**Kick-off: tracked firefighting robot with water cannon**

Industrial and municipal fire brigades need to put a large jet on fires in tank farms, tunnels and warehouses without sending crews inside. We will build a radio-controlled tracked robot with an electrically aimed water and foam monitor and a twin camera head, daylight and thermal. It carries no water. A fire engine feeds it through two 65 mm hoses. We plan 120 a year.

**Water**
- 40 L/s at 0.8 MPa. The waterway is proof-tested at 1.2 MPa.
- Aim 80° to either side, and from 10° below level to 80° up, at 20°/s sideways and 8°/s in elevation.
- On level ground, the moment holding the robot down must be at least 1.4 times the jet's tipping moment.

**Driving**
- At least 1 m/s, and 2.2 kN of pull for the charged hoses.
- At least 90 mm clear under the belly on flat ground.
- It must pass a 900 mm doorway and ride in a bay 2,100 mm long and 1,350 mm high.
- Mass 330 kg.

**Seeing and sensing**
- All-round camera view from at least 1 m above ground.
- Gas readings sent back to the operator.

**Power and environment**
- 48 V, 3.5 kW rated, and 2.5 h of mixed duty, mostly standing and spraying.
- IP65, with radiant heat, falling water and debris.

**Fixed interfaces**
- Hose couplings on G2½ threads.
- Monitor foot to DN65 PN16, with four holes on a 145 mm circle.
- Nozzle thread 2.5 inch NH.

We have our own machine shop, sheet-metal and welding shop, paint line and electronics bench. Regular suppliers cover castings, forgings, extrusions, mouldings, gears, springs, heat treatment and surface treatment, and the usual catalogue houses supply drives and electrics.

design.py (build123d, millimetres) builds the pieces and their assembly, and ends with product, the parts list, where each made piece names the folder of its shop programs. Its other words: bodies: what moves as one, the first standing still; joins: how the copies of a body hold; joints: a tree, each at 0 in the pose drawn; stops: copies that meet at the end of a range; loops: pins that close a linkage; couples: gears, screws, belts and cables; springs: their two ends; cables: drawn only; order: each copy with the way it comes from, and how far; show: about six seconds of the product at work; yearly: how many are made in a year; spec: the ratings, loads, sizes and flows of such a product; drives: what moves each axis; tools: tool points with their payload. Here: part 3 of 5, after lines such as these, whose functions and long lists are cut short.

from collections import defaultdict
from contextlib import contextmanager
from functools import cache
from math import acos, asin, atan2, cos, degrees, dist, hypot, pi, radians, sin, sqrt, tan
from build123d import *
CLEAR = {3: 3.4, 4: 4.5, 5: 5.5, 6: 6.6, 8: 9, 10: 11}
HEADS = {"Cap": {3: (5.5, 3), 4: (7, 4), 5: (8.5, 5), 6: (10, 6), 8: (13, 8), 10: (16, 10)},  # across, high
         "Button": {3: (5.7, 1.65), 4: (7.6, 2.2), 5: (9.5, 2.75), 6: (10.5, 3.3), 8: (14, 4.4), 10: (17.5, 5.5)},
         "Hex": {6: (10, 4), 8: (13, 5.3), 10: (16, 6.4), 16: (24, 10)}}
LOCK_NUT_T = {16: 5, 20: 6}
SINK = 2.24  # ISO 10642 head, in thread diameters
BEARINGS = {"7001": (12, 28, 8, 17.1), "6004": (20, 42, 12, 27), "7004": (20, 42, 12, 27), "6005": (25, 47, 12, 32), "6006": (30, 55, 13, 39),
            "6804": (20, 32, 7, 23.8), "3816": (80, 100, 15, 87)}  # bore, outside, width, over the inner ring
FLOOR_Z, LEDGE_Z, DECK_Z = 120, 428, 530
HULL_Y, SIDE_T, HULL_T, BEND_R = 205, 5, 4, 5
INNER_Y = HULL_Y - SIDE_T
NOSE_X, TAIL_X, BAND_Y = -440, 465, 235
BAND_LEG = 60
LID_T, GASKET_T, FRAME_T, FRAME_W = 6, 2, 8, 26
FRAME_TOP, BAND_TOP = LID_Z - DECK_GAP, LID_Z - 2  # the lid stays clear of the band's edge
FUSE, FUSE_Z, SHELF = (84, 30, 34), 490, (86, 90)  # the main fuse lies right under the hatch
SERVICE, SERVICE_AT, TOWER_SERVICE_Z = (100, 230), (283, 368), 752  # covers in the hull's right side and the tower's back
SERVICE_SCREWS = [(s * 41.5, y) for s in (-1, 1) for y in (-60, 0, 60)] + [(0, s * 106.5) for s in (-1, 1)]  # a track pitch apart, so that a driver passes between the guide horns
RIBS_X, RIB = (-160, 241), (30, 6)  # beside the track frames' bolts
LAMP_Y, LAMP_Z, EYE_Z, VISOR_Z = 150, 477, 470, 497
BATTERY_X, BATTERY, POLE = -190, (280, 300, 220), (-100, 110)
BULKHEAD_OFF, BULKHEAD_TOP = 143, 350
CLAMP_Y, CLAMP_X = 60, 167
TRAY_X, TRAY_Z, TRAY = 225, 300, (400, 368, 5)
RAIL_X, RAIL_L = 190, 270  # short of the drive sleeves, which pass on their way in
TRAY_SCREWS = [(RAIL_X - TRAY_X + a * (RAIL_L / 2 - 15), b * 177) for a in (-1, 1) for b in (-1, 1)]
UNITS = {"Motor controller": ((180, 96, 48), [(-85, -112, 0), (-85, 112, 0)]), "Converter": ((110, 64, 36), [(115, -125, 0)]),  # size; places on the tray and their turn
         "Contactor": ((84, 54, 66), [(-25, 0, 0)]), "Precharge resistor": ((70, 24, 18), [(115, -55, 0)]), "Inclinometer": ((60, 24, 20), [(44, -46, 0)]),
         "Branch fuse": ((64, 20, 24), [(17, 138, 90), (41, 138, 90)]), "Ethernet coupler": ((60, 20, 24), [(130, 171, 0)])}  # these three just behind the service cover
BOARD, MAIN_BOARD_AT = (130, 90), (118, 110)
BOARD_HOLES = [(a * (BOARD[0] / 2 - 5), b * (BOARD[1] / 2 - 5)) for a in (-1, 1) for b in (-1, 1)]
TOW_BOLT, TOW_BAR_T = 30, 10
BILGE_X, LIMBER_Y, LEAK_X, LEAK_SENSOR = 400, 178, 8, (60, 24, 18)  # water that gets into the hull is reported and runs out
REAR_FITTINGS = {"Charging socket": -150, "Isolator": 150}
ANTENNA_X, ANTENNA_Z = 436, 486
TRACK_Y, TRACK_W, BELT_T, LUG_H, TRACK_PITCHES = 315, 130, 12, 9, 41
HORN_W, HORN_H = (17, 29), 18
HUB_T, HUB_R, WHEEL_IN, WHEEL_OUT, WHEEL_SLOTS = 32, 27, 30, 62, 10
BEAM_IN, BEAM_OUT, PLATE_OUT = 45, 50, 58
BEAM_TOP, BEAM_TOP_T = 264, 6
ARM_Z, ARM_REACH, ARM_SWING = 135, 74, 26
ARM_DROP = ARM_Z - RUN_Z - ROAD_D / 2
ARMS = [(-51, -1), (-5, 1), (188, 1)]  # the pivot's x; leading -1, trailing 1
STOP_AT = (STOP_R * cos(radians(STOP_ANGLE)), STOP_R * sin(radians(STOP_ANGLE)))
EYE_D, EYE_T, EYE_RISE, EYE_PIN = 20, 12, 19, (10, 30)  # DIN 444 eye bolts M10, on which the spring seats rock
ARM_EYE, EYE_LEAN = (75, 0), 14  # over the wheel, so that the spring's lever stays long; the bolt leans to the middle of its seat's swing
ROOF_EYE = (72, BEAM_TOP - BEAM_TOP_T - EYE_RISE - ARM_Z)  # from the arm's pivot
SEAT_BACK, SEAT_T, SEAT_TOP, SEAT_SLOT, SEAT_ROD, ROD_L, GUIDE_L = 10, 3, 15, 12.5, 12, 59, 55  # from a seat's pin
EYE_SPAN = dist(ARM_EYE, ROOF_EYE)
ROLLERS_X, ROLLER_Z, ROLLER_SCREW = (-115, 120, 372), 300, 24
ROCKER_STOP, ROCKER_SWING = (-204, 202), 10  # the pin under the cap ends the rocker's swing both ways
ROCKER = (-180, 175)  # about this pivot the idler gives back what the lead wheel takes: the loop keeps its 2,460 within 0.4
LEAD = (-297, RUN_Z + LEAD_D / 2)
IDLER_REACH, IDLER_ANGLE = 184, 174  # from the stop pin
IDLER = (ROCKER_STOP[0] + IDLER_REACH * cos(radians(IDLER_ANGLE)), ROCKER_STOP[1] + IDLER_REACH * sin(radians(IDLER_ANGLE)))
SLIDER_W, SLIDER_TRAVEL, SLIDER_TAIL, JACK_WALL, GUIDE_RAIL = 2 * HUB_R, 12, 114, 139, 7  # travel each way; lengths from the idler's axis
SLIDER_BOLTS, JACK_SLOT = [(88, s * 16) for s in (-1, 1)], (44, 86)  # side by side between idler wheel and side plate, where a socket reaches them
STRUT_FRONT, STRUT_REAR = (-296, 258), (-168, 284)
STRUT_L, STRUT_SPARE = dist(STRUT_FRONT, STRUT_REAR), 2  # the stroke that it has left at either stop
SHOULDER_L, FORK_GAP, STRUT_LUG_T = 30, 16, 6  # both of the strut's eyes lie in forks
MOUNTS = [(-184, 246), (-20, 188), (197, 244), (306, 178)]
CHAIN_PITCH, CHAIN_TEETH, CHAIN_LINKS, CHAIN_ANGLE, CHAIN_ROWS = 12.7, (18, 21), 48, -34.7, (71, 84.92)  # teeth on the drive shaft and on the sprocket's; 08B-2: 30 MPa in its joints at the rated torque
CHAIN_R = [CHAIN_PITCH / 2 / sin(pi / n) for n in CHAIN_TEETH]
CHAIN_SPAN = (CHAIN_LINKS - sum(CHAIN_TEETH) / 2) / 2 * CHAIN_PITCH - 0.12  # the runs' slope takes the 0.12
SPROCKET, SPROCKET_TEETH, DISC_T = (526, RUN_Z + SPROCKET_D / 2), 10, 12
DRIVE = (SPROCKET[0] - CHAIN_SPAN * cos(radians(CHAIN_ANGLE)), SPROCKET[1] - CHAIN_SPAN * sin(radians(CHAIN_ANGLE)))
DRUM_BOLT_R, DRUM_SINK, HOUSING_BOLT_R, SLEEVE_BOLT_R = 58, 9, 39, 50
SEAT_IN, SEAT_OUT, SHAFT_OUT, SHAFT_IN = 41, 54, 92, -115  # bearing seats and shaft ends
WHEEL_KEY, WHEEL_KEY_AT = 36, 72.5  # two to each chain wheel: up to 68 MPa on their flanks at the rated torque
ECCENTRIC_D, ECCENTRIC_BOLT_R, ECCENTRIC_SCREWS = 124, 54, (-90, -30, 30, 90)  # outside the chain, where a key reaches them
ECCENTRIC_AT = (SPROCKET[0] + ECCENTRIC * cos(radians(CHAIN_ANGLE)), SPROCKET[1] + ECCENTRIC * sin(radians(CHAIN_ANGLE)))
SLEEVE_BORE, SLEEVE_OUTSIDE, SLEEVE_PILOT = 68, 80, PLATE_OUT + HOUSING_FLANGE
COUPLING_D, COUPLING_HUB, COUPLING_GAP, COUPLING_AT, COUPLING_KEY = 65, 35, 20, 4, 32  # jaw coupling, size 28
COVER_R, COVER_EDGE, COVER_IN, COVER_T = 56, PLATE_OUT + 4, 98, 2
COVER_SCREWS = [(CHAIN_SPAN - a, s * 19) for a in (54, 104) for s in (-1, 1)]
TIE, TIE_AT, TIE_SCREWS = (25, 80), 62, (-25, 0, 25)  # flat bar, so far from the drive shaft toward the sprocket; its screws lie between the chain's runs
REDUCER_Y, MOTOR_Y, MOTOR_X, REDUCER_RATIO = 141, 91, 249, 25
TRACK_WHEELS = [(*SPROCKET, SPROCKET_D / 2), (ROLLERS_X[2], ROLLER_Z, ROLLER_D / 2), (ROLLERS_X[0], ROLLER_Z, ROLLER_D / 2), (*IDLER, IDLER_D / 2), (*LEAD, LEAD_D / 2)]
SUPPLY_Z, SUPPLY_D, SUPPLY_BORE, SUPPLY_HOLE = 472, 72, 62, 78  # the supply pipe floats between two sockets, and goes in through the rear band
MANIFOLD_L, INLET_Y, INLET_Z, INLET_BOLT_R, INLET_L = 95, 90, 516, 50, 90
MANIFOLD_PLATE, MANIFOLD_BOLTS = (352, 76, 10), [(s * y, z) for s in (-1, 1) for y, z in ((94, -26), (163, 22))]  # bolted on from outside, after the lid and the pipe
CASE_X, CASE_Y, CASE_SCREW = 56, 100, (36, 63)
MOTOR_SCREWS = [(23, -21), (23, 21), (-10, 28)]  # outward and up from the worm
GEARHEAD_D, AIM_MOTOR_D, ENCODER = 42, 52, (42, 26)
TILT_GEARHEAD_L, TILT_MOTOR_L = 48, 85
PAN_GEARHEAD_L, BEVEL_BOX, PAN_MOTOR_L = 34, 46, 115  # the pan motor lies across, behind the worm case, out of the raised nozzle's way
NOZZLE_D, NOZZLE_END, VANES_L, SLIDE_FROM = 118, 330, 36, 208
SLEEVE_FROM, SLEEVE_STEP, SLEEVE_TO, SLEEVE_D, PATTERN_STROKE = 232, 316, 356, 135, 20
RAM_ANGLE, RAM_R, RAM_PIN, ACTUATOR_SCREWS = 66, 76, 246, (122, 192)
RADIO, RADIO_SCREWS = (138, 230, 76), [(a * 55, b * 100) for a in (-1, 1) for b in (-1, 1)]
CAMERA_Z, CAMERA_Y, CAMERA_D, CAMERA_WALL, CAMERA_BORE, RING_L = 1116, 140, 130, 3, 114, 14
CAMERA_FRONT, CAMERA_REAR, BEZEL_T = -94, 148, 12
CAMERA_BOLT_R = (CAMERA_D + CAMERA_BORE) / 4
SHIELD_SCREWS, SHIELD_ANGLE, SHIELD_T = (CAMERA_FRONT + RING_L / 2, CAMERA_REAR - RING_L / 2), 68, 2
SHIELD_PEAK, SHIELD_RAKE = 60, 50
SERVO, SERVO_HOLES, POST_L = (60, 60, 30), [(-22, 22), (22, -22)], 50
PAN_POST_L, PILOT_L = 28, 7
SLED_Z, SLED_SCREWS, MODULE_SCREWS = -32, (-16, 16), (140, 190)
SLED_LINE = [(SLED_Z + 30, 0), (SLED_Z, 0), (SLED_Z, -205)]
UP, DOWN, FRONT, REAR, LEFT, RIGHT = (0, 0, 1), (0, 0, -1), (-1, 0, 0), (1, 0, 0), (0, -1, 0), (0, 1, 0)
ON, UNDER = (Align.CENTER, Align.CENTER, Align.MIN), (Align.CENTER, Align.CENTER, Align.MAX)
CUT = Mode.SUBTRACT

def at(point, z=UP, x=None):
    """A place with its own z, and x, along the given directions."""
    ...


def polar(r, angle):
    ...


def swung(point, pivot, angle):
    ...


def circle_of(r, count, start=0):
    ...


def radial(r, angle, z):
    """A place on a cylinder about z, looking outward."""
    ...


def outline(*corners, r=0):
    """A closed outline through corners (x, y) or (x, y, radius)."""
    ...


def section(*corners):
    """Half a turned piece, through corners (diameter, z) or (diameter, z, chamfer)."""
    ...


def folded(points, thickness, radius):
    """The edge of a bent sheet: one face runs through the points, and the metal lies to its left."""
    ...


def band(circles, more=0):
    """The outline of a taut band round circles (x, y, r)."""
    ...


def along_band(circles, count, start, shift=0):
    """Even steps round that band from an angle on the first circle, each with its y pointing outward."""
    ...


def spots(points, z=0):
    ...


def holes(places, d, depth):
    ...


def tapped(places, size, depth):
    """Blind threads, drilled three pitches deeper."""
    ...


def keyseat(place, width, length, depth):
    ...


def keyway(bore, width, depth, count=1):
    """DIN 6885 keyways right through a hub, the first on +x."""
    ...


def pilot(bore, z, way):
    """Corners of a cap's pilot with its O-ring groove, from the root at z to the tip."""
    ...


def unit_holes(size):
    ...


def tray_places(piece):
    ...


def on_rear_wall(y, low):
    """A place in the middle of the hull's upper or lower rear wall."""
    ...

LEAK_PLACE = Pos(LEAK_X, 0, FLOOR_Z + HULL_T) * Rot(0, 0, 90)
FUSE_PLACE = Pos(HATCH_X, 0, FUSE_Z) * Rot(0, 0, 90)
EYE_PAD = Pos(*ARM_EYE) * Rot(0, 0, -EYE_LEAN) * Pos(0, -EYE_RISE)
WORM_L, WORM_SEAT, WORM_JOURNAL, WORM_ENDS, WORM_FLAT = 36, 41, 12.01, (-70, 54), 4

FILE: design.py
@cache
def make_housing_cap():
    with BuildPart() as cap:
        revolve(section((0, -PILOT_L), *pilot(CAMERA_BORE, 0, -1)[::-1], (CAMERA_D, 0, 0.5), (CAMERA_D, 8, 1.5), (0, 8)), Axis.Z)
        holes(spots(circle_of(CAMERA_BOLT_R, 4, 45), 8), CLEAR[4], 8)
        tapped([at((SLED_Z + 20, y, -PILOT_L), DOWN) for y in SLED_SCREWS], 4, 8)
    return cap.part


@cache
def make_camera_sled():
    with BuildPart() as sled:
        extrude(Plane.XZ * folded(SLED_LINE, 2, 2), 26, both=True)
        holes([Pos(SLED_Z + 20, y) for y in SLED_SCREWS], CLEAR[4], 2)
        holes([at((SLED_Z, 0, -z), FRONT) for z in MODULE_SCREWS], CLEAR[4], 2)
    return sled.part


@cache
def make_sun_shield():
    """Its front is raked back from a peak."""
    r, peak, tail = (CAMERA_D + SHIELD_T) / 2, CAMERA_FRONT - SHIELD_PEAK, CAMERA_REAR + 10
    skin = Face.extrude(Edge.make_circle(r, Plane.XY.offset(peak - 5), -SHIELD_ANGLE, SHIELD_ANGLE), (0, 0, tail - peak + 10))
    rake = tan(radians(SHIELD_RAKE))
    with BuildPart() as shield:
        side_view = extrude(Plane.XZ * outline((0, peak + r * rake), (r + 2, peak - 2 * rake), (r + 2, tail), (0, tail)), r, both=True, mode=Mode.PRIVATE)
        thicken((skin & side_view).face(), SHIELD_T / 2, both=True)
        holes([radial(CAMERA_D / 2 + SHIELD_T, 0, z) for z in SHIELD_SCREWS], CLEAR[3], 4)
    return shield.part


# ---- Standard parts
@cache
def make_screw(kind, size, length):
    key = round(size * 0.75)
    with BuildPart() as screw:
        tip = [(0, -length), (size, -length, size / 10)]
        if kind == "Set":
            top = 0
            revolve(section(*tip, (size, 0), (0, 0)), Axis.Z)
        elif kind == "Sunk":
            top = 0
            revolve(section(*tip, (size, (1 - SINK) * size / 2), (SINK * size, 0), (0, 0)), Axis.Z)
        else:
            d, top = HEADS[kind][size]
            head = [(d, 0), (d, top * 0.2), (d * 0.85, top * 0.6), (d * 0.55, top)] if kind == "Button" else [(d, 0), (d, top, size / 12)]
            revolve(section(*tip, (size, 0), *head, (0, top)), Axis.Z)
        with BuildSketch(Plane.XY.offset(0 if kind == "Hex" else top)):
            RegularPolygon({"Hex": HEADS["Hex"].get(size, (0,))[0] + 0.02, "Cap": key}.get(kind, size * 0.5) / 2, 6, major_radius=False)
        if kind == "Hex":
            extrude(amount=top - size / 12)
        else:
            extrude(amount=-size * 0.35, mode=CUT)
    return screw.part


@cache
def make_nut(size, across, high):
    with BuildPart() as nut:
        with BuildSketch():
            RegularPolygon(across / 2, 6, major_radius=False)
            Circle(size / 2, mode=CUT)
        extrude(amount=high)
    return nut.part


@cache
def make_nyloc_nut():
    with BuildPart() as nut:
        add(make_nut(8, 13, 6.8))
        revolve(section((8, 6.8), (12.2, 6.8), (12.2, 9.2, 0.9), (8, 9.2)), Axis.Z)
    return nut.part


@cache
def make_ring(bore, outside, width):
    """A washer, a bearing's ring or a lip seal."""
    with BuildPart() as ring:
        revolve(section((bore, 0), (outside, 0), (outside, width), (bore, width)), Axis.Z)
    return ring.part


def race_line(code, gap):
    """Where a bearing's rings face each other; an angular bearing's inner ring has its high shoulder at z = 0."""
    _, _, width, over = BEARINGS[code]
    d, balls = over + gap, width / 2
    return [(d + 1.5, 0), (d + 1.5, balls), (d - 1.5, balls), (d - 1.5, width)] if code.startswith("7") else [(d, 0), (d, width)]


@cache
def make_inner_ring(code):
    bore, _, width, _ = BEARINGS[code]
    with BuildPart() as ring:
        revolve(section((bore, width), (bore, 0), *race_line(code, 0)), Axis.Z)
    return ring.part


@cache
def make_outer_ring(code):
    _, outside, width, _ = BEARINGS[code]
    with BuildPart() as ring:
        revolve(section((outside, width), (outside, 0), *race_line(code, 0.6)), Axis.Z)
    return ring.part


@cache
def make_circlip(bore, outside, thickness, lug=0):
    with BuildPart() as clip:
        with BuildSketch():
            Circle(outside / 2)
            if lug:
                with Locations(*[polar(lug - 4.3, a) for a in (-15, 15)]):
                    Circle(4.3)
            Circle(bore / 2, mode=CUT)
            with Locations((outside / 2, 0)):
                Rectangle(outside, bore / 5, mode=CUT)
        extrude(amount=thickness)
    return clip.part


@cache
def make_o_ring(bore):
    with BuildPart() as ring:
        Torus(bore / 2 + 1.5, 1.5)
    return ring.part


@cache
def make_key(width, height, length):
    with BuildPart() as key:
        with BuildSketch():
            SlotOverall(length, width)
        extrude(amount=height)
    return key.part


@cache
def make_shoulder_screw():
    with BuildPart() as screw:
        revolve(section((0, -13), (8, -13, 0.6), (8, 0), (9.97, 0), (9.97, SHOULDER_L), (16, SHOULDER_L), (16, SHOULDER_L + 7, 0.6), (0, SHOULDER_L + 7)), Axis.Z)
        with BuildSketch(Plane.XY.offset(SHOULDER_L + 7)):
            RegularPolygon(2.5, 6, major_radius=False)
        extrude(amount=-4, mode=CUT)
    return screw.part


@cache
def make_eye_bolt(length):
    with BuildPart() as bolt:
        revolve(section((0, -length), (10, -length, 1), (10, 0), (0, 0)), Axis.Z)
        rod_eye(0, EYE_D / 2, EYE_T, EYE_PIN[0] + 0.05)
    return bolt.part


@cache
def make_post(size, length):
    """A hexagon standoff, male below and female above."""
    with BuildPart() as post:
        with BuildSketch():
            RegularPolygon(size * 0.8 + 0.1, 6, major_radius=False)
        extrude(amount=length)
        Cylinder(size / 2, size + 2, align=UNDER)
        holes([Pos(0, 0, length)], size, min(3 * size, length - 1))
    return post.part


def fitting(size, length, *body, bore=0):
    """A round fitting with a threaded stem below z = 0."""
    with BuildPart() as part:
        revolve(section((bore, -length), (size, -length, 0.6), (size, 0), *body), Axis.Z)
    return part.part


@cache
def make_gland():
    with BuildPart() as gland:
        add(fitting(16, 8, (19, 0), (19, 3.5), (15.2, 3.5), (15.2, 5.5), (21.2, 5.5), (21.2, 20), (15.2, 25), (10, 25), bore=10))
        with BuildSketch():
            RegularPolygon(9.51, 6, major_radius=False)
            Circle(6, mode=CUT)
        extrude(amount=3.5)
    return gland.part


@cache
def make_lock_nut(size):
    with BuildPart() as nut:
        with BuildSketch():
            RegularPolygon(size / 2 + 2, 6, major_radius=False)
            Circle(size / 2, mode=CUT)
        extrude(amount=LOCK_NUT_T[size])
    return nut.part


@cache
def make_tagged_plug():
    with BuildPart() as plug:
        add(fitting(6, 8, (12, 0), (12, 6), (18, 6, 1), (18, 16, 2), (0, 16)))
        with BuildSketch(Plane.YZ.offset(-8)):
            Polygon((-1, 9), (1, 9), (1, 13), (-1, 13), align=None)
        extrude(amount=-16)
        with Locations((-50, 0, 11)):
            Box(54, 2, 14)
    return plug.part


@cache
def make_gas_outlet():
    return fitting(16, 10, (22, 0), (22, 6), (18, 6), (18, 20, 2), (0, 20))


@cache
def make_drain_valve():  # shut by the water's pressure, open without it
    return fitting(16, 10, (24, 0), (24, 12), (20, 12), (20, 30, 2), (0, 30))


@cache
def make_bilge_valve():
    return fitting(16, 9.5, (28, 0), (28, 8, 2), (0, 8))


@cache
def make_pressure_transmitter():
    return fitting(16, 10, (24, 0), (24, 10), (22, 10), (22, 44, 2), (10, 44), (10, 52), (0, 52))


@cache
def make_dog_screw():
    with BuildPart() as screw:
        add(make_screw("Set", 6, 7))
        with Locations((0, 0, -7)):
            Cylinder(2, 3, align=UNDER)
    return screw.part


@cache
def make_dowel(d, length):
    with BuildPart() as pin:
        revolve(section((0, 0), (d, 0, 0.5), (d, length, 0.5), (0, length)), Axis.Z)
    return pin.part


@cache
def make_earthing_screw():
    return fitting(6, 8, (14, 0), (14, 2), (10, 2), (10, 6), (14, 6), (14, 11, 1), (0, 11))


@cache
def make_grease_nipple():
    return fitting(6, 6, (9, 0), (9, 4), (4, 4), (4, 7), (6.5, 8), (6.5, 10, 1), (0, 10))


# ---- Bought units of the running gear
@cache
def make_track():
    """Steel-cored rubber: staggered tread bars outside, guide horns inside, and a window for each sprocket tooth."""
    w = TRACK_W / 2
    bar = extrude(Pos(0, BELT_T) * outline((-12, -2), (12, -2), (7, LUG_H), (-7, LUG_H)), 1, dir=UP)
    tread = lambda low, high: Pos(0, 0, low) * extrude(bar.faces().sort_by(Axis.Z)[0], high - low, dir=UP, mode=Mode.PRIVATE)
    horn = extrude(outline((-12, 3), (-4, -HORN_H), (4, -HORN_H), (12, 3)), HORN_W[1] - HORN_W[0], dir=UP)
    near, far = tread(-11, w), tread(-w, -12)
    with BuildPart() as track:
        with BuildSketch():
            add(band(TRACK_WHEELS, BELT_T))
            add(band(TRACK_WHEELS), mode=CUT)
        extrude(amount=w, both=True)
        with Locations(*along_band(TRACK_WHEELS, TRACK_PITCHES, 0, 0.5)):
            add([near, Pos(0, 0, HORN_W[0]) * horn, Pos(0, 0, -HORN_W[1]) * horn])
        with Locations(*along_band(TRACK_WHEELS, TRACK_PITCHES, 0)):
            add(far)
            Box(31, 3 * BELT_T, DISC_T + 4, mode=CUT)
    return track.part


CHAIN_WHEELS = [(CHAIN_SPAN, 0, CHAIN_R[1]), (0, 0, CHAIN_R[0])]
CHAIN_STEP = [360 / n for n in CHAIN_TEETH]
CHAIN_LEAN = (CHAIN_STEP[1] / 2 - CHAIN_ANGLE) % CHAIN_STEP[1] - CHAIN_STEP[1] / 2  # of the sprocket's middle tooth gap from the line through both shafts
CHAIN_MIDDLES = (180 + CHAIN_LEAN * CHAIN_TEETH[1] / CHAIN_TEETH[0], CHAIN_LEAN)
DRIVE_TURN = (CHAIN_MIDDLES[0] + CHAIN_ANGLE) % CHAIN_STEP[0]  # seats the same chain in the drive shaft's wheel


def chain_rollers():
    """Seated in both wheels, and evenly spaced along the two runs."""
    front, rear = ([Vector(x, 0) + Vector(polar(r, middle + k * turn)) for k in range(-(n // 4), n // 4 + 1)]
                   for x, r, middle, turn, n in zip((0, CHAIN_SPAN), CHAIN_R, CHAIN_MIDDLES, CHAIN_STEP, CHAIN_TEETH))
    links = (CHAIN_LINKS - len(front) - len(rear)) // 2 + 1
    runs = [a + (b - a) * k / links for a, b in ((rear[-1], front[0]), (front[-1], rear[0])) for k in range(1, links)]
    return [Pos(p) for p in rear + front + runs]


@cache
def make_chain():
    with BuildPart() as chain:
        for z in [w + side for w in CHAIN_ROWS for side in (-6.5, 4)]:
            with BuildSketch(Plane.XY.offset(z)):
                add(band(CHAIN_WHEELS, 5.5))
                add(band(CHAIN_WHEELS, -5.5), mode=CUT)
            extrude(amount=2.5)
        with Locations(*[p * Pos(0, 0, w) for p in chain_rollers() for w in CHAIN_ROWS]):
            Cylinder(8.51 / 2, 8)
        with Locations(*[p * Pos(0, 0, sum(CHAIN_ROWS) / 2) for p in chain_rollers()]):
            Cylinder(4.45 / 2, 31)
    return chain.part


@cache
def make_chain_wheel(teeth, r):
    with BuildPart() as sprocket:
        with BuildSketch(*[Plane.XY.offset(w - 3.5) for w in CHAIN_ROWS]):
            Circle(r + 2.4)
            with PolarLocations(r, teeth):
                Circle(4.3, mode=CUT)
                Polygon((-1.5, -3.9), (4, -6), (4, 6), (-1.5, 3.9), align=None, mode=CUT)
        extrude(amount=7)
        revolve(section((0, SEAT_OUT), (39, SEAT_OUT), (39, SEAT_OUT + 1), (46, SEAT_OUT + 1), (46, PLATE_OUT + 1), (56, PLATE_OUT + 1), (56, SHAFT_OUT), (0, SHAFT_OUT)), Axis.Z)
        holes([Pos(0, 0, SHAFT_OUT)], 30, SHAFT_OUT)
        keyway(30, 8, 3.3, 2)
    return sprocket.part


JAW = 20  # degrees
COUPLING_SCREWS = [at((-22, 8, z), RIGHT) for z in (8, 21)]


def sectors(count, start, span, inside, z, height):
    with BuildPart() as teeth:
        with Locations(*[Rot(0, 0, start - span / 2 + 360 * k / count) * Pos(0, 0, z) for k in range(count)]):
            Cylinder(COUPLING_D / 2, height, span, align=None)
        Cylinder(inside / 2, 200, mode=CUT)
    return teeth.part


@cache
def make_coupling():
    """One hub: keyed, slit and clamped, with four jaws."""
    with BuildPart() as hub:
        revolve(section((30, 0, 0.5), (COUPLING_D, 0, 1), (COUPLING_D, COUPLING_HUB), (30, COUPLING_HUB, 0.5)), Axis.Z)
        keyway(30, 8, 3.3)
        with Locations((-COUPLING_D / 2, 0)):
            Box(COUPLING_D, 2, 2 * COUPLING_HUB, mode=CUT)
        holes([p * Pos(0, 0, 30) for p in COUPLING_SCREWS], 11, 30)
        holes(COUPLING_SCREWS, CLEAR[6], 8)
        holes(COUPLING_SCREWS, 6, 40)
        add(sectors(4, 22.5, JAW, 38, COUPLING_HUB, COUPLING_GAP - 2.5))
    return hub.part


@cache
def make_coupling_spider():
    with BuildPart() as spider:
        add(make_ring(30, 37.8, COUPLING_GAP - 0.2))
        add(sectors(8, 0, 45 - JAW, 36, 0, COUPLING_GAP - 0.2))
    return spider.part

STRUT_STROKE = STRUT_L - dist(swung(STRUT_FRONT, ROCKER, -ROCKER_SWING), STRUT_REAR)
SPRING_RAISED = Vector(ROOF_EYE) - Vector(swung(ARM_EYE, (0, 0), ARM_SWING))
SPRING_STROKE, SEAT_SWING = EYE_SPAN - SPRING_RAISED.length, ARM_SWING + SPRING_RAISED.get_angle(Vector(ROOF_EYE) - Vector(ARM_EYE))
PISTON = (66, 82)


def rod_eye(z, radius, thickness, bore=10):
    with Locations(at((0, 0, z), RIGHT)):
        Cylinder(radius, thickness)
        Cylinder(bore / 2, thickness, mode=CUT)


@cache
def make_strut_body():
    low, high = PISTON[0] - STRUT_STROKE - STRUT_SPARE, PISTON[1] + STRUT_SPARE
    with BuildPart() as strut:
        revolve(section((0, 8), (12, 8), (12, 26), (28, 30), (34, 30, 1), (34, 94, 2), (12.1, 94), (12.1, high), (24.1, high), (24.1, low), (0, low)), Axis.Z)
        rod_eye(0, 11, 15)
    return strut.part


@cache
def make_strut_rod():
    with BuildPart() as rod:
        revolve(section((0, PISTON[0]), (24, PISTON[0]), (24, PISTON[1]), (12, PISTON[1]), (12, STRUT_L - 8), (0, STRUT_L - 8)), Axis.Z)
        rod_eye(STRUT_L, 11, 15)
    return rod.part


MOTOR_FACE = at((MOTOR_X - DRIVE[0], 0, MOTOR_Y - REDUCER_Y), FRONT, RIGHT)  # on the reducer
MOTOR_BOLTS, REDUCER_NECK = circle_of(65, 4, 45), DRIVE[0] - MOTOR_X


@cache
def make_reducer():
    with BuildPart() as case:
        with BuildSketch():
            RectangleRounded(104, 104, 12)
        extrude(amount=-100)
        Cylinder((SLEEVE_BORE - 0.05) / 2, 3, align=ON)
        with BuildSketch(Plane(MOTOR_FACE)):
            RectangleRounded(110, 110, 9)
        extrude(amount=-14)
        with Locations(MOTOR_FACE):
            Cylinder(46, REDUCER_NECK - 40, align=UNDER)
        holes([Pos(0, 0, 3)], 30.4, 85)
        holes([Pos(0, 0, -9.9)], 45, 10.2)
        holes([MOTOR_FACE], 32.4, REDUCER_NECK - 15)
        holes([MOTOR_FACE * Pos(0, 0, -19.9)], 45, 10.2)
        holes([MOTOR_FACE], 80.1, 4)
        holes(spots(circle_of(SLEEVE_BOLT_R, 4, 45)), 8, 20)
        holes([MOTOR_FACE * p for p in spots(MOTOR_BOLTS)], 8, 14)
    return case.part


@cache
def make_reducer_input():
    with BuildPart() as pinion:
        revolve(section((19, -5), (32, -5), (32, -20), (44, -20), (44, -30), (32, -30), (32, 16 - REDUCER_NECK), (0, 16 - REDUCER_NECK), (0, -42), (19, -42)), Axis.Z)
        with Locations((9.3, 0, -5)):
            Box(6, 6, 37, align=UNDER, mode=CUT)
    return pinion.part


@cache
def make_reducer_output():
    with BuildPart() as shaft:
        revolve(section((0, -81), (29.97, -81), (29.97, -20), (44, -20), (44, -10), (29.97, -10), (29.97, 39, 1), (0, 39)), Axis.Z)
        keyseat(radial(15, 0, COUPLING_AT + COUPLING_HUB / 2), 8, COUPLING_KEY, 4)
    return shaft.part


@cache
def make_track_motor():
    with BuildPart() as motor:
        with BuildSketch():
            RectangleRounded(110, 110, 9)
        extrude(amount=12)
        extrude(outline(*[(a * x, b * y) for a, b, turn in ((1, -1, 1), (1, 1, -1), (-1, 1, 1), (-1, -1, -1)) for x, y in [(25, 54), (54, 25)][::turn]]), 140, dir=UP)
        Cylinder(40, 3, align=UNDER)
        holes([Pos(0, 0, 140)], 20, 143)
        holes([Pos(0, 0, 122)], 57, 100)
        holes(spots(MOTOR_BOLTS, 12), CLEAR[8], 12)
    return motor.part


@cache
def make_track_rotor():
    with BuildPart() as rotor:
        revolve(section((0, -40), (19, -40, 1), (19, -4), (19.9, -4), (19.9, 23), (56, 23), (56, 121), (19.9, 121), (19.9, 180), (8, 180), (8, 200), (0, 200)), Axis.Z)
        with Locations((9, 0, -8)):  # its key
            Box(6, 6, 28, align=UNDER)
    return rotor.part


@cache
def make_track_brake():
    with BuildPart() as brake:
        revolve(section((20, 140), (96, 140), (96, 182, 3), (20, 182)), Axis.Z)
    return brake.part


@cache
def make_track_encoder():
    with BuildPart() as encoder:
        revolve(section((8.2, 182), (52, 182), (52, 206, 2), (0, 206), (0, 201), (8.2, 201)), Axis.Z)
    return encoder.part


# ---- Bought electrics and fittings
@cache
def make_battery():
    with BuildPart() as battery:
        with BuildSketch():
            RectangleRounded(*BATTERY[:2], 10)
        extrude(amount=BATTERY[2])
        with Locations(*spots([(POLE[0], -POLE[1]), POLE], BATTERY[2])):
            Cylinder(11, 14, align=ON)
    return battery.part


@cache
def make_unit(size, screw=4):
    """A boxed unit on a foot with two holes, and a terminal strip on top."""
    length, width, height = size
    with BuildPart() as unit:
        Box(length, width, 3, align=ON)
        with BuildSketch():
            RectangleRounded(length - 26, width, 4)
        extrude(amount=height - 6)
        Box(length - 36, width / 3, height, align=ON)
        holes(spots(unit_holes(size), 3), CLEAR[screw], 3)
    return unit.part


@cache
def make_radio():
    with BuildPart() as radio:
        with Locations((0, 0, -4)):
            Box(*RADIO, align=UNDER)
        fillet(edges().filter_by(Axis.Y).group_by(Axis.Z)[0], 14)
        with Locations(*spots(RADIO_SCREWS)):
            Cylinder(7, 4, align=UNDER)
        holes(spots(RADIO_SCREWS), 5, 12)
    return radio.part


@cache
def make_lamp():
    return fitting(20, 16, (52, 0), (52, 8, 2), (44, 8), (36, 11), (0, 12))


@cache
def make_driving_camera():
    return fitting(20, 30, (28, 0), (28, 12, 2), (16, 12), (16, 10), (0, 10))


@cache
def make_charging_socket():
    return fitting(20, 20, (44, 0), (44, 12), (48, 12), (48, 34, 3), (0, 34))


@cache
def make_isolator():
    with BuildPart() as switch:
        add(fitting(20, 24, (44, 0), (44, 14, 2), (0, 14)))
        Box(44, 10, 30, align=ON)
    return switch.part


@cache
def make_stop_button():
    return fitting(20, 28, (28, 0), (28, 14), (18, 14), (18, 28), (40, 30), (40, 38, 3), (0, 42))


@cache
def make_reset_button():
    return fitting(16, 20, (26, 0), (26, 12, 2), (16, 12), (16, 16, 1), (0, 16))


@cache
def make_sounder():
    return fitting(16, 12, (46, 0), (46, 16, 3), (30, 16), (12, 10), (0, 10))


@cache
def make_spray_head():
    with BuildPart() as head:
        add(fitting(16, 8, (24, 0), (24, 18, 1), (16, 18), (16, 38), (24, 42), (24, 50, 1), (8, 50), (3, 44), (0, 44)))
        with Locations(at((0, 0, 9), FRONT)):
            Cylinder(5, 24, align=ON)
    return head.part


@cache
def make_spray_tee():
    with BuildPart() as tee:
        add(fitting(16, 10, (22, 0), (22, 26, 2), (0, 26)))
        with Locations(at((0, 0, 15), REAR)):
            Cylinder(6, 50)
        holes([Pos(0, 0, 18)], 6, 30)
    return tee.part


@cache
def make_gas_head():
    with BuildPart() as head:
        add(fitting(16, 10, (22, 0), (22, 20), (0, 20)))
        add(at((-6, 0, 32), REAR) * revolve(section((0, -64), (54, -64, 2), (54, -3, 1), (48, -3), (48, 26, 3), (0, 26)), Axis.Z, mode=Mode.PRIVATE))
    return head.part


@cache
def make_heat_sensor():
    with BuildPart() as sensor:
        add(fitting(16, 12, (40, 0), (40, 6), (30, 8), (30, 24), (0, 24)))
        add(at((0, 0, 44), LEFT) * revolve(section((0, -30), (52, -30, 3), (52, 14), (58, 14), (58, 28, 3), (40, 28), (40, 26), (0, 26)), Axis.Z, mode=Mode.PRIVATE))
        add(at((0, 8, 56), FRONT) * revolve(section((0, 0), (26, 0), (26, 40), (16, 40), (16, 76, 2), (0, 76)), Axis.Z, mode=Mode.PRIVATE))
    return sensor.part


@cache
def make_antenna():
    with BuildPart() as antenna:
        add(fitting(16, 12, (32, 0), (32, 14, 2), (22, 14), (22, 42, 3), (0, 42)))
        add(at((0, 0, 28), REAR) * revolve(section((0, 0), (20, 0), (20, 36, 2), (8, 36), (8, 70), (3, 80), (2, 550), (0, 550)), Axis.Z, mode=Mode.PRIVATE))
    return antenna.part


@cache
def make_tow_eye():
    with BuildPart() as eye:
        with BuildSketch():
            SlotOverall(92, 36)
        extrude(amount=10)
        with Locations(at((0, 0, 28), REAR)):
            Cylinder(26, 16)
            Cylinder(14, 16, mode=CUT)
        holes(spots([(-TOW_BOLT, 0), (TOW_BOLT, 0)], 10), CLEAR[10], 10)
    return eye.part


@cache
def make_hose_coupling():
    with BuildPart() as coupling:
        revolve(section((75.2, 0), (94, 0, 2), (94, 8), (114, 12), (114, 28, 4), (92, 40), (62, 40), (62, 18), (75.2, 18)), Axis.Z)
    return coupling.part


@cache
def make_coupling_claws():
    with BuildPart() as claws:
        revolve(section((62, 40), (88, 40), (88, 58, 3), (72, 58), (72, 46), (62, 46)), Axis.Z)
        with Locations((0, 0, 46)):
            Box(40, 100, 20, align=ON, mode=CUT)
    return claws.part


@cache
def make_check_valve():
    """A cartridge with two flaps, drawn open."""
    with BuildPart() as valve:
        add(make_ring(60, 65.9, INLET_L - 16))
        with Locations((-2, 0, 4), (2, 0, 4)):
            Box(1.5, 62, 34, align=ON)
    return valve.part


GEARHEAD_FACE = at((-CASE_X, 0, 0), FRONT, UP)  # in the worm case's coordinates
TILT_CAN, PAN_CAN = GEARHEAD_FACE * Pos(0, 0, TILT_GEARHEAD_L), at((-CASE_X - PAN_GEARHEAD_L - BEVEL_BOX / 2, 0, -BEVEL_BOX / 2), DOWN)
TILT_ENCODER, PAN_ENCODER = TILT_CAN * Pos(0, 0, TILT_MOTOR_L), PAN_CAN * at((0, 0, -BEVEL_BOX), DOWN, LEFT)


def gearhead(length):
    with BuildPart() as head:
        revolve(section((22, -7), (27.9, -7), (27.9, 0), (GEARHEAD_D, 0), (GEARHEAD_D, length), (0, length), (0, 19), (16.3, 19), (16.3, 12.1), (23, 12.1), (23, 5.9), (16.3, 5.9), (16.3, -3), (22, -3)), Axis.Z)
        with BuildSketch():
            for x, y in MOTOR_SCREWS:
                add(band([(x, y, 5), (x / 2, y / 2, 6)]))
        extrude(amount=5)
        holes(spots(MOTOR_SCREWS, 5), CLEAR[4], 5)
    return GEARHEAD_FACE * head.part


def motor_can(length):
    """The motor between its two end shields."""
    d, shield = AIM_MOTOR_D, 10
    with BuildPart() as can:
        revolve(section((0, 0), (d, 0, 1), (d, shield), (d - 1, shield), (d - 1, length - shield), (d, length - shield), (d, length, 1), (0, length)), Axis.Z)
    return can.part


def encoder_cover():
    with BuildPart() as cover:
        revolve(section((0, 0), (ENCODER[0], 0), (*ENCODER, 3), (0, ENCODER[1])), Axis.Z)
    return cover.part


@cache
def make_tilt_gear_motor():
    with BuildPart() as motor:
        add(gearhead(TILT_GEARHEAD_L))
        add(TILT_CAN * motor_can(TILT_MOTOR_L))
        add(TILT_ENCODER * encoder_cover())
    return motor.part


@cache
def make_pan_gear_motor():
    with BuildPart() as motor:
        with Locations(PAN_CAN):
            Box(BEVEL_BOX, BEVEL_BOX, BEVEL_BOX, align=UNDER)
        fillet(edges().filter_by(Axis.X), 8)
        add(gearhead(PAN_GEARHEAD_L))
        add(PAN_CAN * motor_can(PAN_MOTOR_L))
        add(PAN_ENCODER * encoder_cover())
    return motor.part


def d_bore(d, low, high):
    with BuildSketch(Plane.XY.offset(low)) as bore:
        Circle(d / 2)
        with Locations((WORM_FLAT + 5.02, 0)):
            Rectangle(10, 12, mode=CUT)
    extrude(bore.sketch, high - low, mode=CUT)


@cache
def make_gear_motor_output():
    with BuildPart() as output:
        with Locations((0, 0, -CASE_X + 2.5)):
            Cylinder(8, 21, align=UNDER)
        with Locations((0, 0, -CASE_X - 9)):
            Cylinder(11, 6)
        d_bore(10, WORM_ENDS[0] - 1, -CASE_X + 3)
    return output.part


@cache
def make_actuator():
    seat, ram = NOZZLE_D / 2 - 3, polar(RAM_R, RAM_ANGLE)
    with BuildPart() as actuator:
        with Locations((0, seat + 3, sum(ACTUATOR_SCREWS) / 2)):
            Box(30, 6, 84)
        add(at((30, 89, 157), FRONT) * revolve(section((0, 0), (52, 0), (52, 30), (57, 30, 0.5), (57, 40, 0.5), (55, 40), (55, 90, 4), (0, 90)), Axis.Z, mode=Mode.PRIVATE))
        with Locations((0, seat + 8, 157)):
            Box(30, 12, 30)
        add(Pos(*polar(88, RAM_ANGLE)) * revolve(section((0, 126), (54, 126, 6), (54, 186, 3), (0, 186)), Axis.Z, mode=Mode.PRIVATE))
        with Locations((*ram, 180)):
            Cylinder(16, 30, align=ON)
        holes([Pos(*ram, 206)], 18.1, 8 + PATTERN_STROKE)
        holes([Pos(*ram, 210)], 12.1, 5)
        holes([at((0, seat + 6, z), RIGHT) for z in ACTUATOR_SCREWS], CLEAR[6], 6)
    return actuator.part


@cache
def make_actuator_rod():
    with BuildPart() as rod:
        revolve(section((0, 198), (18, 198), (18, 206), (12, 206), (12, RAM_PIN - 6), (0, RAM_PIN - 6)), Axis.Z)
        rod_eye(RAM_PIN, 9, 2 * RAM_R - SLEEVE_D, CLEAR[8])
    return rod.part


@cache
def make_ball_knob():
    with BuildPart() as knob:
        revolve(section((0, 0), (10, 0, 0.8), (10, 28), (16, 28), (16, 46), (0, 46)), Axis.Z)
        with Locations((0, 0, 57)):
            Sphere(18)
    return knob.part


@cache
def make_servo():
    with BuildPart() as servo:
        with BuildSketch():
            RectangleRounded(*SERVO[:2], 5)
        extrude(amount=SERVO[2] / 2, both=True)
        with Locations(at((-4, -41, 0), REAR)):
            Cylinder(14, 84)
        holes([Pos(0, 0, SERVO[2] / 2)], 32.2, SERVO[2])
        holes(spots(SERVO_HOLES, SERVO[2] / 2), CLEAR[5], SERVO[2])
        holes([at((x, SERVO[1] / 2, -8), RIGHT) for x in (-12, 12)], 5, 9)
    return servo.part


@cache
def make_servo_output():
    with BuildPart() as output:
        revolve(section((22, -25), (32, -25), (32, 15), (22, 15)), Axis.Z)
        holes([radial(16, 0, -20)], 5, 7)
    return output.part


@cache
def make_window():
    with BuildPart() as glass:
        Cylinder(50, 8)
    return glass.part


@cache
def make_camera_module(lens):
    with BuildPart() as module:
        with Locations((SLED_Z + 32, 0, -120)):
            Box(60, 54, 88, align=UNDER)
        with Locations((0, 0, -208)):
            Cylinder(lens / 2, 22, align=UNDER)
        holes([at((SLED_Z + 2, 0, -z), FRONT) for z in MODULE_SCREWS], 4, 8)
    return module.part


# ---- Layout: where each copy goes, what it moves with, and the way it comes in
# Faces that stay shut in service (drive sleeves, standoffs, manifold, pedestal, box foot, worm covers, camera base, pan shaft and bosses) and all screws through an outer wall are bedded in sealant, which isn't drawn
PLACES, BODIES, STEPS = defaultdict(list), defaultdict(list, hull=[]), [[]]
JOINS, JOINTS, STOPS, LOOPS, COUPLES, SPRINGS, DRIVES = [], [], [], [], [], [], []


def axis_of(place, direction=UP):
    return tuple(round(v, 5) for v in (place * Pos(*direction)).position - place.position)


def step(names, way, travel, **more):
    STEPS[-1].append({"put": names, **(more or {"from": way, "travel": travel})})


def copy(piece, place, body="hull"):
    PLACES[piece].append(place)
    BODIES[body].append(name := f"{piece}-{len(PLACES[piece])}")
    return name


def put(piece, place, body="hull", way=None, travel=600, **more):
    """One copy in a step of its own; it comes along its own z unless a way is given."""
    step([name := copy(piece, place, body)], way or axis_of(place), travel, **more)
    return name


def screws(kind, size, length, places, body="hull"):
    return [put(f"{kind} screw M{size}x{length}", place, body, travel=length + 12) for place in places]


def bearing(code, place, inner_body, outer_body, way=None, travel=120):
    rings = [copy(f"Bearing {code} inner", place, inner_body), copy(f"Bearing {code} outer", place, outer_body)]
    step(rings, way or axis_of(place), travel)
    return rings


def join(kind, first, *others):
    JOINS.extend([first, other, kind] for other in others)


def hinge(name, on, point, axis, span=None, **more):
    JOINTS.append({"name": name, "type": "hinge", "on": on, "moves": name, "at": tuple(point), "axis": axis, **({"range": span} if span else {}), **more})
    return name


@contextmanager
def subassembly(name, way=None, travel=600, **more):
    STEPS.append([])
    yield
    steps = STEPS.pop()
    STEPS[-1].append({"group": name, "steps": steps})
    step(["@" + name], way, travel, **more)


def sealed(place, z, body="hull"):
    """The O-ring of a spigot that points along z."""
    return put("O-ring 71x3", place * Pos(0, 0, z), body, axis_of(place, (0, 0, 1 if z > 0 else -1)), 30)


def cover_on(piece, gasket, points, size, place):
    """A cover over its foam gasket; the screws clamp it on spacers."""
    put(gasket, place, travel=30)
    for p in spots(points):
        put(f"Spacer M{size}", place * p, travel=20)
    put(piece, place * Pos(0, 0, GASKET_T), travel=30)
    screws("Button", size, 2 * size + 2, [place * p for p in spots(points, GASKET_T + COVER_T)])


def weld_hull():
    pan = put("Hull pan", Pos())
    sides = [put(piece, at((0, y, 0), LEFT), way=way) for piece, y, way in (("Hull side", -INNER_Y, LEFT), ("Service side", HULL_Y, RIGHT))]
    join("weld", pan, *sides, put("Battery tray", Pos(BATTERY_X, 0, FLOOR_Z + HULL_T)))
    eye = on_rear_wall(0, True)
    join("weld", put("Tow bar", eye * Pos(0, 0, -HULL_T), path=[axis_of(eye, (0, 0, -60)), (0, 0, 500)]), pan, *sides)
    for turn in (0, 180):
        join("weld", put("Bulkhead", Pos(BATTERY_X, 0, 0) * Rot(0, 0, turn) * Pos(BULKHEAD_OFF, 0, 0)), pan, *sides)
    for side, s in zip(sides, (-1, 1)):
        for x in RIBS_X:
            join("weld", put("Hull rib", at((x, s * INNER_Y, FLOOR_Z + HULL_T), (-s, 0, 0), (0, -s, 0)), way=UP), side, pan)
        join("weld", side, put("Tray rail", Pos(RAIL_X, s * (INNER_Y - 16), TRAY_Z) * Rot(0, 0, 90 - 90 * s)))
    ledge = put("Ledge", Pos(0, 0, LEDGE_Z))
    bands = [put("Front band", Pos(), way=FRONT), put("Rear band", Pos(), way=REAR)]
    bands += [put("Side band", at((NOSE_X + BAND_LEG, y, LEDGE_Z), LEFT), way=way) for y, way in ((HULL_T - BAND_Y, LEFT), (BAND_Y, RIGHT))]
    join("weld", ledge, pan, *sides, *bands)
    join("weld", bands[0], *bands[2:], put("Visor", Pos(NOSE_X, 0, VISOR_Z), way=FRONT), put("Fuse shelf", Pos()))
    join("weld", bands[1], *bands[2:], *[put("Weld nut M8", at((TAIL_X - HULL_T, y, SUPPLY_Z + z), FRONT), travel=30) for y, z in MANIFOLD_BOLTS])
    join("weld", put("Deck frame", Pos(0, 0, FRAME_TOP - FRAME_T)), *bands)  # from below
    put("Tow eye", eye)
    screws("Cap", 10, 25, [eye * Pos(x, 0, 10) for x in (-TOW_BOLT, TOW_BOLT)])
    put("Bilge valve", at((BILGE_X, 0, FLOOR_Z), DOWN), travel=30)
    put("Lock nut M16", Pos(BILGE_X, 0, FLOOR_Z + HULL_T))


def wheel_pair(piece, name, carrier, body, place):
    """A live axle with its bearings and two wheels; the seat opens toward the place's z.

    Wheels that meet the ground run on angular bearings back to back, whose lines of thrust lie 36 apart: a kerb under one wheel puts 4.6 kN on one, against 7.5 rated.
    """
    hinge(name, body, place.position, LEFT)
    rings = [bearing("6004" if piece == "Return roller" else "7004", place * Rot(flip, 0, 0) * Pos(0, 0, -12), name, body, axis_of(place)) for flip in (0, 180)]
    join("snap", carrier, put("Circlip 42", place * Pos(0, 0, 12), body, travel=60))
    join("press", put("Axle", place, name, travel=150), *[inner for inner, _ in rings])
    for flip in (0, 180):
        wheel_name = put(piece, place * Rot(flip, 0, 0), name, travel=80)
        screws("Sunk", 8, 30, [place * Rot(flip, 0, 0) * Pos(0, 0, PLATE_OUT - 1 if piece == "Return roller" else WHEEL_OUT)], name)
    return name, wheel_name


def bushes(carrier, body, place):
    for flip in (0, 180):
        join("press", carrier, put("Pivot bush", place * Rot(flip, 0, 0), body, travel=60))


def rocking_seat(piece, name, seat, length, eye, body):
    """A spring's seat, pinned to an eye bolt that is screwed into the body and locked."""
    with subassembly(name, axis_of(eye), 40):
        put(f"Eye bolt M10x{length}", eye, body)
        put("Thin nut M10", eye * Pos(0, 0, -EYE_RISE), body, axis_of(eye, DOWN), 30)
        cup = put(piece, seat, name, travel=40)
        join("press", cup, put("Seat pin", seat * at((0, -EYE_PIN[1] / 2, 0), RIGHT), name, travel=45))


def strut_pin(place, body):
    """A shoulder screw through both cheeks of a fork, from the face that its nut bears on."""
    put("Shoulder screw", place, body, travel=50)
    put("Nyloc nut M8", place * Rot(180, 0, 0), body, travel=15)


def coupling_hub(shaft, place, body):
    put("Key 8x7x32", place * radial(11, 0, COUPLING_HUB / 2), body, travel=30)
    join("clamp", put("Coupling", place, body, axis_of(place), 120), shaft)
    screws("Cap", 6, 20, [place * p for p in COUPLING_SCREWS], body)


def track_unit(side, s):
    lane, out, inward = s * TRACK_Y, (0, s, 0), (0, -s, 0)
    flat = lambda x, z, w=0: at((x, lane + s * w, z), LEFT)  # plates and arms lie alike on both sides
    facing = lambda x, z, w, turn=0: at((x, lane + s * w, z), out if w >= 0 else inward, (cos(radians(turn)), 0, sin(radians(turn))))
    shaft = lambda centre, turn=0: facing(*centre, 0, turn)
    plate = lambda low, high: at((0, max(lane + s * low, lane + s * high), 0), LEFT)
    drive, sprocket, rotor, rocker = (f"{side} {name}" for name in ("drive", "sprocket", "rotor", "rocker"))
    riders = []

    reducer = at((DRIVE[0], s * REDUCER_Y, DRIVE[1]), out, REAR)
    output, motor = at(reducer.position, out, axis_of(shaft(DRIVE, DRIVE_TURN), REAR)), reducer * MOTOR_FACE
    for x, z in MOUNTS:
        put("Frame standoff", at((x, s * HULL_Y, z), out), travel=80)
        put("Cap screw M10x25", at((x, s * INNER_Y, z), inward), path=[(0, -s * 80, 0), (30, 0, 0), (0, 0, 500)])
    with subassembly(f"{side} gear motor", path=[(0, -s * 64, 0), (-6, 0, 0), (0, 0, 500)]):  # its sleeve's flange passes the deck frame
        gears = [copy("Reducer input", motor, rotor), copy("Reducer output", output, drive)]
        step([copy("Reducer", reducer), *gears], UP, 300)
        coupling_hub(gears[1], output * Pos(0, 0, COUPLING_AT), drive)
        put("Coupling spider", output * Pos(0, 0, COUPLING_AT + COUPLING_HUB), drive, travel=60)
        put("Drive sleeve", reducer, travel=150)
        stator, core = copy("Track motor", motor), copy("Track rotor", motor, rotor)
        step([stator, core, copy("Track brake", motor), copy("Track encoder", motor)], FRONT, 100)
        screws("Cap", 8, 25, [motor * p for p in spots(MOTOR_BOLTS, 12)])
    screws("Cap", 8, 80, [reducer * p for p in spots(circle_of(SLEEVE_BOLT_R, 4, 45), HULL_Y - REDUCER_Y)])

    with subassembly(f"{side} track frame", out):
        cheeks = [put("Beam plate", plate(-BEAM_OUT, -BEAM_IN))]
        top = put("Beam top", Pos(0, lane, BEAM_TOP - BEAM_TOP_T))
        cheeks.append(put("Beam plate", plate(BEAM_IN, BEAM_OUT), way=out))
        join("weld", top, *cheeks, *[put("Strut lug", flat(*STRUT_REAR) * Pos(0, 0, z), way=UP) for z in (-SHOULDER_L / 2, SHOULDER_L / 2 - STRUT_LUG_T)])
        for x, z in MOUNTS:
            join("weld", put("Frame spacer", flat(x, z), way=DOWN), *cheeks)
        for k, x in enumerate(ROLLERS_X, 1):
            bracket = put("Roller bracket", flat(x, ROLLER_Z), way=UP)
            screws("Sunk", 6, 20, [at((x + d, lane, BEAM_TOP - BEAM_TOP_T), DOWN) for d in (-ROLLER_SCREW, ROLLER_SCREW)])
            riders.append(wheel_pair("Return roller", f"{side} roller {k}", bracket, "hull", flat(x, ROLLER_Z)))
        for k, (x, way) in enumerate(ARMS, 1):
            arm, place = f"{side} arm {k}", at((x, lane, ARM_Z), (0, -way, 0), (way, 0, 0))
            foot, head, lean = f"{side} spring seat {k}", f"{side} spring guide {k}", Vector(ROOF_EYE) - Vector(ARM_EYE)
            seat, roof = place * at(ARM_EYE, lean), place * at(ROOF_EYE, -lean)
            hinge(arm, "hull", place.position, (0, -way, 0), [0, ARM_SWING])
            rocking_seat("Spring guide", head, roof, 25, place * at(ROOF_EYE, LEFT), "hull")
            ends = [end * Pos(0, 0, SEAT_T - SEAT_BACK) for end in (seat, roof)]
            SPRINGS.append({"copy": put("Spring", ends[0], head, axis_of(roof)), "from": [foot, tuple(ends[0].position)], "to": [head, tuple(ends[1].position)]})
            with subassembly(arm, axis_of(roof)):
                lever = put("Swing arm", place, arm)
                bushes(lever, arm, place)
                _, pin = (put("Pivot pin", place * Pos(*p), travel=120) for p in ((0, 0), STOP_AT))
                rocking_seat("Spring seat", foot, seat, 35, place * EYE_PAD * at((0, EYE_RISE, 0), RIGHT), arm)
            hinge(foot, arm, seat.position, (0, -way, 0), [-SEAT_SWING, 0])
            JOINTS.append({"name": head, "type": "slide", "on": foot, "moves": head, "at": tuple(seat.position), "axis": axis_of(seat), "range": [-SPRING_STROKE, 0]})
            LOOPS.append({"between": [head, "hull"], "at": tuple(roof.position), "axis": RIGHT})
            STOPS.extend({"joint": arm, "at": end, "between": [lever, pin]} for end in (0, ARM_SWING))
            screws("Button", 8, 20, [facing(x, ARM_Z, w) for w in (-BEAM_OUT, BEAM_OUT)])
            screws("Button", 8, 20, [facing(x + way * STOP_AT[0], ARM_Z + STOP_AT[1], w) for w in (-BEAM_OUT, BEAM_OUT)])
            riders.append(wheel_pair("Road wheel", f"{side} wheel {k}", lever, arm, place * Pos(ARM_REACH, -ARM_DROP)))

        place, guide = facing(*ROCKER, 0, IDLER_ANGLE - 90 + 90 * s), facing(*IDLER, 0, IDLER_ANGLE)
        with subassembly(rocker, FRONT):
            lever = put("Rocker" if s < 0 else "Right rocker", place, rocker)
            bushes(lever, rocker, place)
            with subassembly(f"{side} tensioner", out, 100):
                slider = put("Idler slider", guide, rocker)
                with subassembly(f"{side} jack screw", axis_of(guide, FRONT), 60):
                    screws("Hex", 8, 45, [guide * at((HEADS["Hex"][8][1] - JACK_WALL, 0, HUB_T / 4), FRONT, RIGHT)], rocker)
                    put("Nut M8", guide * at((-SLIDER_TAIL, 0, HUB_T / 4), FRONT, RIGHT), rocker, axis_of(guide, REAR), 40)
            for x, y in SLIDER_BOLTS:
                put("Washer M10", guide * Pos(-x, y, HUB_T / 2), rocker, travel=30)
                screws("Hex", 10, 35, [guide * Pos(-x, y, HUB_T / 2 + 2)], rocker)
        _, pin = (put("Rocker pin", facing(*p, 0), travel=120) for p in (ROCKER, ROCKER_STOP))
        riders += [wheel_pair("Lead wheel", f"{side} lead wheel", lever, rocker, facing(*LEAD, 0)), wheel_pair("Idler wheel", f"{side} idler", slider, rocker, facing(*IDLER, 0))]
        along = ((STRUT_REAR[0] - STRUT_FRONT[0]) / STRUT_L, 0, (STRUT_REAR[1] - STRUT_FRONT[1]) / STRUT_L)
        eye = at((STRUT_FRONT[0], lane, STRUT_FRONT[1]), along, (along[2], 0, -along[0]))
        strut = [copy("Strut body", eye, f"{side} strut"), copy("Strut rod", eye, f"{side} strut rod")]
        step(strut, UP, 200)
        strut_pin(facing(*STRUT_FRONT, 0) * Pos(0, 0, -HUB_T / 2), rocker)
        strut_pin(facing(*STRUT_REAR, 0) * Pos(0, 0, -SHOULDER_L / 2), "hull")
        hinge(rocker, "hull", place.position, RIGHT, [0, ROCKER_SWING], holds_by=strut)
        hinge(f"{side} strut", rocker, eye.position, RIGHT)
        JOINTS.append({"name": f"{side} strut rod", "type": "slide", "on": f"{side} strut", "moves": f"{side} strut rod", "at": tuple(eye.position), "axis": along, "range": [-STRUT_STROKE, 0]})
        LOOPS.append({"between": [f"{side} strut rod", "hull"], "at": (STRUT_REAR[0], lane, STRUT_REAR[1]), "axis": RIGHT})
        STOPS.extend({"joint": rocker, "at": end, "between": [lever, pin]} for end in (0, ROCKER_SWING))

        housing = lambda centre, w: facing(*centre, w * 1e-9, CHAIN_ANGLE)
        tie = shaft(DRIVE, CHAIN_ANGLE) * Pos(TIE_AT, 0)
        tie_screws = lambda w: screws("Button", 8, 25, [tie * at((0, y, w * PLATE_OUT), (0, 0, w)) for y in TIE_SCREWS])

        def side_plate(w):
            outside, inside = (0, s * w, 0), (0, -s * w, 0)
            with subassembly(f"{side} {'inner' if w < 0 else 'outer'} plate", outside):
                put("Side plate", plate(w * BEAM_OUT, w * PLATE_OUT))
                for body, piece, centre, axis in ((drive, "Pilot housing" if w < 0 else "Bearing housing", DRIVE, DRIVE), (sprocket, "Eccentric housing", ECCENTRIC_AT, SPROCKET)):
                    from_hull = piece == "Pilot housing"
                    seat = put(piece, housing(centre, w), way=outside if from_hull else inside)
                    bolts = circle_of(HOUSING_BOLT_R, 4, 45) if body == drive else [polar(ECCENTRIC_BOLT_R, a) for a in ECCENTRIC_SCREWS]
                    screws("Button", 6, 16, [housing(centre, w) * (at((x, y, BEAM_OUT), DOWN) if from_hull else Pos(x, y, PLATE_OUT)) for x, y in bolts])
                    join("press", seat, bearing("6006", housing(axis, w) * Pos(0, 0, SEAT_IN), body, "hull", inside)[1])
                    if from_hull:
                        join("press", seat, put("Lip seal 30x47", housing(axis, w) * Pos(0, 0, SLEEVE_PILOT + 4), travel=60))
                        put("O-ring 63x3", housing(axis, w) * Pos(0, 0, SLEEVE_PILOT + 7), travel=30)

        side_plate(-1)
        put("Plate tie", tie, travel=150)
        tie_screws(-1)
        coupling_hub(put("Drive shaft", shaft(DRIVE, DRIVE_TURN), drive), output * at((0, 0, COUPLING_AT + 2 * COUPLING_HUB + COUPLING_GAP), DOWN), drive)
        with subassembly(sprocket, out):
            put("Sprocket shaft", shaft(SPROCKET), sprocket)
            put("Key 8x7x70", shaft(SPROCKET) * radial(11, 0, 0), sprocket, travel=30)
            disc = put("Sprocket disc", shaft(SPROCKET), sprocket)
            for flip in (0, 180):
                put("Sprocket drum", shaft(SPROCKET) * Rot(flip, 0, 0), sprocket)
                screws("Cap", 8, 35, [shaft(SPROCKET) * Rot(flip, 0, 0) * p for p in spots(circle_of(DRUM_BOLT_R, 3, 90), SEAT_IN - 1 - DRUM_SINK)], sprocket)
        side_plate(1)
        tie_screws(1)
        put("Pivot cap", facing(*ROCKER_STOP, PLATE_OUT))
        screws("Button", 8, 25, [facing(*ROCKER_STOP, PLATE_OUT + 4), facing(*ROCKER_STOP, -PLATE_OUT), facing(*ROCKER, PLATE_OUT), facing(*ROCKER, -PLATE_OUT)])
        chain_wheels = []
        for body, piece, place in ((drive, "Drive chain wheel", shaft(DRIVE, DRIVE_TURN)), (sprocket, "Chain wheel", shaft(SPROCKET))):
            for a in (0, 180):
                put("Key 8x7x36", place * radial(11, a, WHEEL_KEY_AT), body, path=[axis_of(place, (*polar(4.2, a), 0)), (0, s * 60, 0)])
            chain_wheels.append(put(piece, place, body))
        for body, place in ((drive, facing(*DRIVE, SHAFT_OUT)), (sprocket, facing(*SPROCKET, SHAFT_OUT)), (sprocket, facing(*SPROCKET, -SEAT_OUT))):
            put("Shaft cap", place, body)
            screws("Sunk", 8, 20, [place * Pos(0, 0, 5.5)], body)
        chain = put("Chain", flat(*DRIVE, sum(CHAIN_ROWS) / 2) * Rot(0, 0, CHAIN_ANGLE) * Pos(0, 0, -sum(CHAIN_ROWS) / 2), in_place="opened")
    screws("Cap", 10, 140, [facing(x, z, PLATE_OUT) for x, z in MOUNTS])
    track = put("Track", flat(0, 0), in_place="wound")  # endless: it is slipped on with the outer wheels off and the idler drawn back

    cover = facing(*DRIVE, COVER_IN, CHAIN_ANGLE)
    for p in spots(COVER_SCREWS, PLATE_OUT - COVER_IN):
        put("Standoff M5x40", cover * p, travel=50)
    with subassembly(f"{side} chain cover", out):
        face = put("Cover face", cover)
        rims = [put("Cover rim", cover * half, way=inward) for half in (Pos(), Pos(CHAIN_SPAN, 0) * Rot(0, 0, 180))]
        join("weld", face, *rims)
        join("weld", *rims)
    screws("Button", 5, 12, [cover * p for p in spots(COVER_SCREWS, COVER_T)])

    hinge(drive, "hull", shaft(DRIVE).position, LEFT)
    hinge(sprocket, "hull", shaft(SPROCKET).position, LEFT)
    hinge(rotor, "hull", motor.position, REAR)
    COUPLES.append({"follows": rotor, "drive": drive, "ratio": REDUCER_RATIO, "between": gears, "unit": True})
    COUPLES.append({"follows": sprocket, "drive": drive, "between": chain_wheels[::-1], "belt": chain})
    COUPLES.extend({"follows": name, "drive": sprocket, "between": [wheel_name, disc], "belt": track} for name, wheel_name in riders)
    DRIVES.append({"joint": drive, "by": [stator, core], "rated": 110, "peak": 220, "speed": 720, "brake": True})  # 4.8 N m at 3,000 rpm, 25 : 1, 92% through


def board_on_posts(piece, place, body="hull"):
    for p in spots(BOARD_HOLES):
        put("Standoff M3x8", place * p, body, travel=20)
    put(piece, place * Pos(0, 0, 8), body, travel=200)
    screws("Cap", 3, 6, [place * p for p in spots(BOARD_HOLES, 9.6)], body)


def unit_on(piece, size, place, screw=4):
    put(piece, place, travel=250)
    screws("Cap", screw, 2 * screw, [place * p for p in spots(unit_holes(size), 3)])

def fit_electrics():
    floor = FLOOR_Z + HULL_T + 3
    for bulkhead, s in (("Bulkhead-1", 1), ("Bulkhead-2", -1)):
        join("glue", bulkhead, put("Battery pad", at((BATTERY_X + s * BULKHEAD_OFF, 0, floor + BATTERY[2] / 2), (-s, 0, 0), RIGHT), path=[(-s * 60, 0, 0), (0, 0, 500)]))
    put("Battery", Pos(BATTERY_X, 0, floor))
    with subassembly("battery clamp", path=[(0, 0, 40), (30, 0, 0), (0, 0, 500)]):
        join("glue", put("Battery clamp", Pos(BATTERY_X, 0, BULKHEAD_TOP)), put("Battery pad", Pos(BATTERY_X, 0, BULKHEAD_TOP - 4), way=DOWN))
    screws("Cap", 4, 8, [Pos(BATTERY_X + a * CLAMP_X, b * CLAMP_Y, BULKHEAD_TOP + HULL_T) for a in (-1, 1) for b in (-1, 1)])
    unit_on("Leak sensor", LEAK_SENSOR, LEAK_PLACE)
    unit_on("Fuse", FUSE, FUSE_PLACE)
    tray = Pos(TRAY_X, 0, TRAY_Z + TRAY[2])
    with subassembly("electrics", UP):
        put("Equipment tray", Pos(TRAY_X, 0, TRAY_Z))
        for piece, (size, _) in UNITS.items():
            for p in tray_places(piece):
                unit_on(piece, size, tray * p)
        board_on_posts("Main board", tray * Pos(*MAIN_BOARD_AT))
    screws("Cap", 5, 10, [tray * p for p in spots(TRAY_SCREWS)])
    fittings = [(piece, 20, on_rear_wall(y, False)) for piece, y in REAR_FITTINGS.items()] + [("Driving camera", 20, at((NOSE_X, 0, EYE_Z), FRONT))]
    for s in (-1, 1):
        fittings += [("Lamp", 20, at((NOSE_X, s * LAMP_Y, LAMP_Z), FRONT)), ("Antenna", 16, at((ANTENNA_X, s * BAND_Y, ANTENNA_Z), (0, s, 0), UP))]
    for piece, size, place in fittings:
        put(piece, place)
        nut = place * at((0, 0, -HULL_T), DOWN)
        put(f"Lock nut M{size}", nut, path=[axis_of(nut, (0, 0, 65)), (-nut.position.X / 10, 0, 0), (0, 0, 300)])
    cover_on("Service cover", "Service gasket", SERVICE_SCREWS, 3, at((SERVICE_AT[0], HULL_Y, SERVICE_AT[1]), RIGHT, UP))
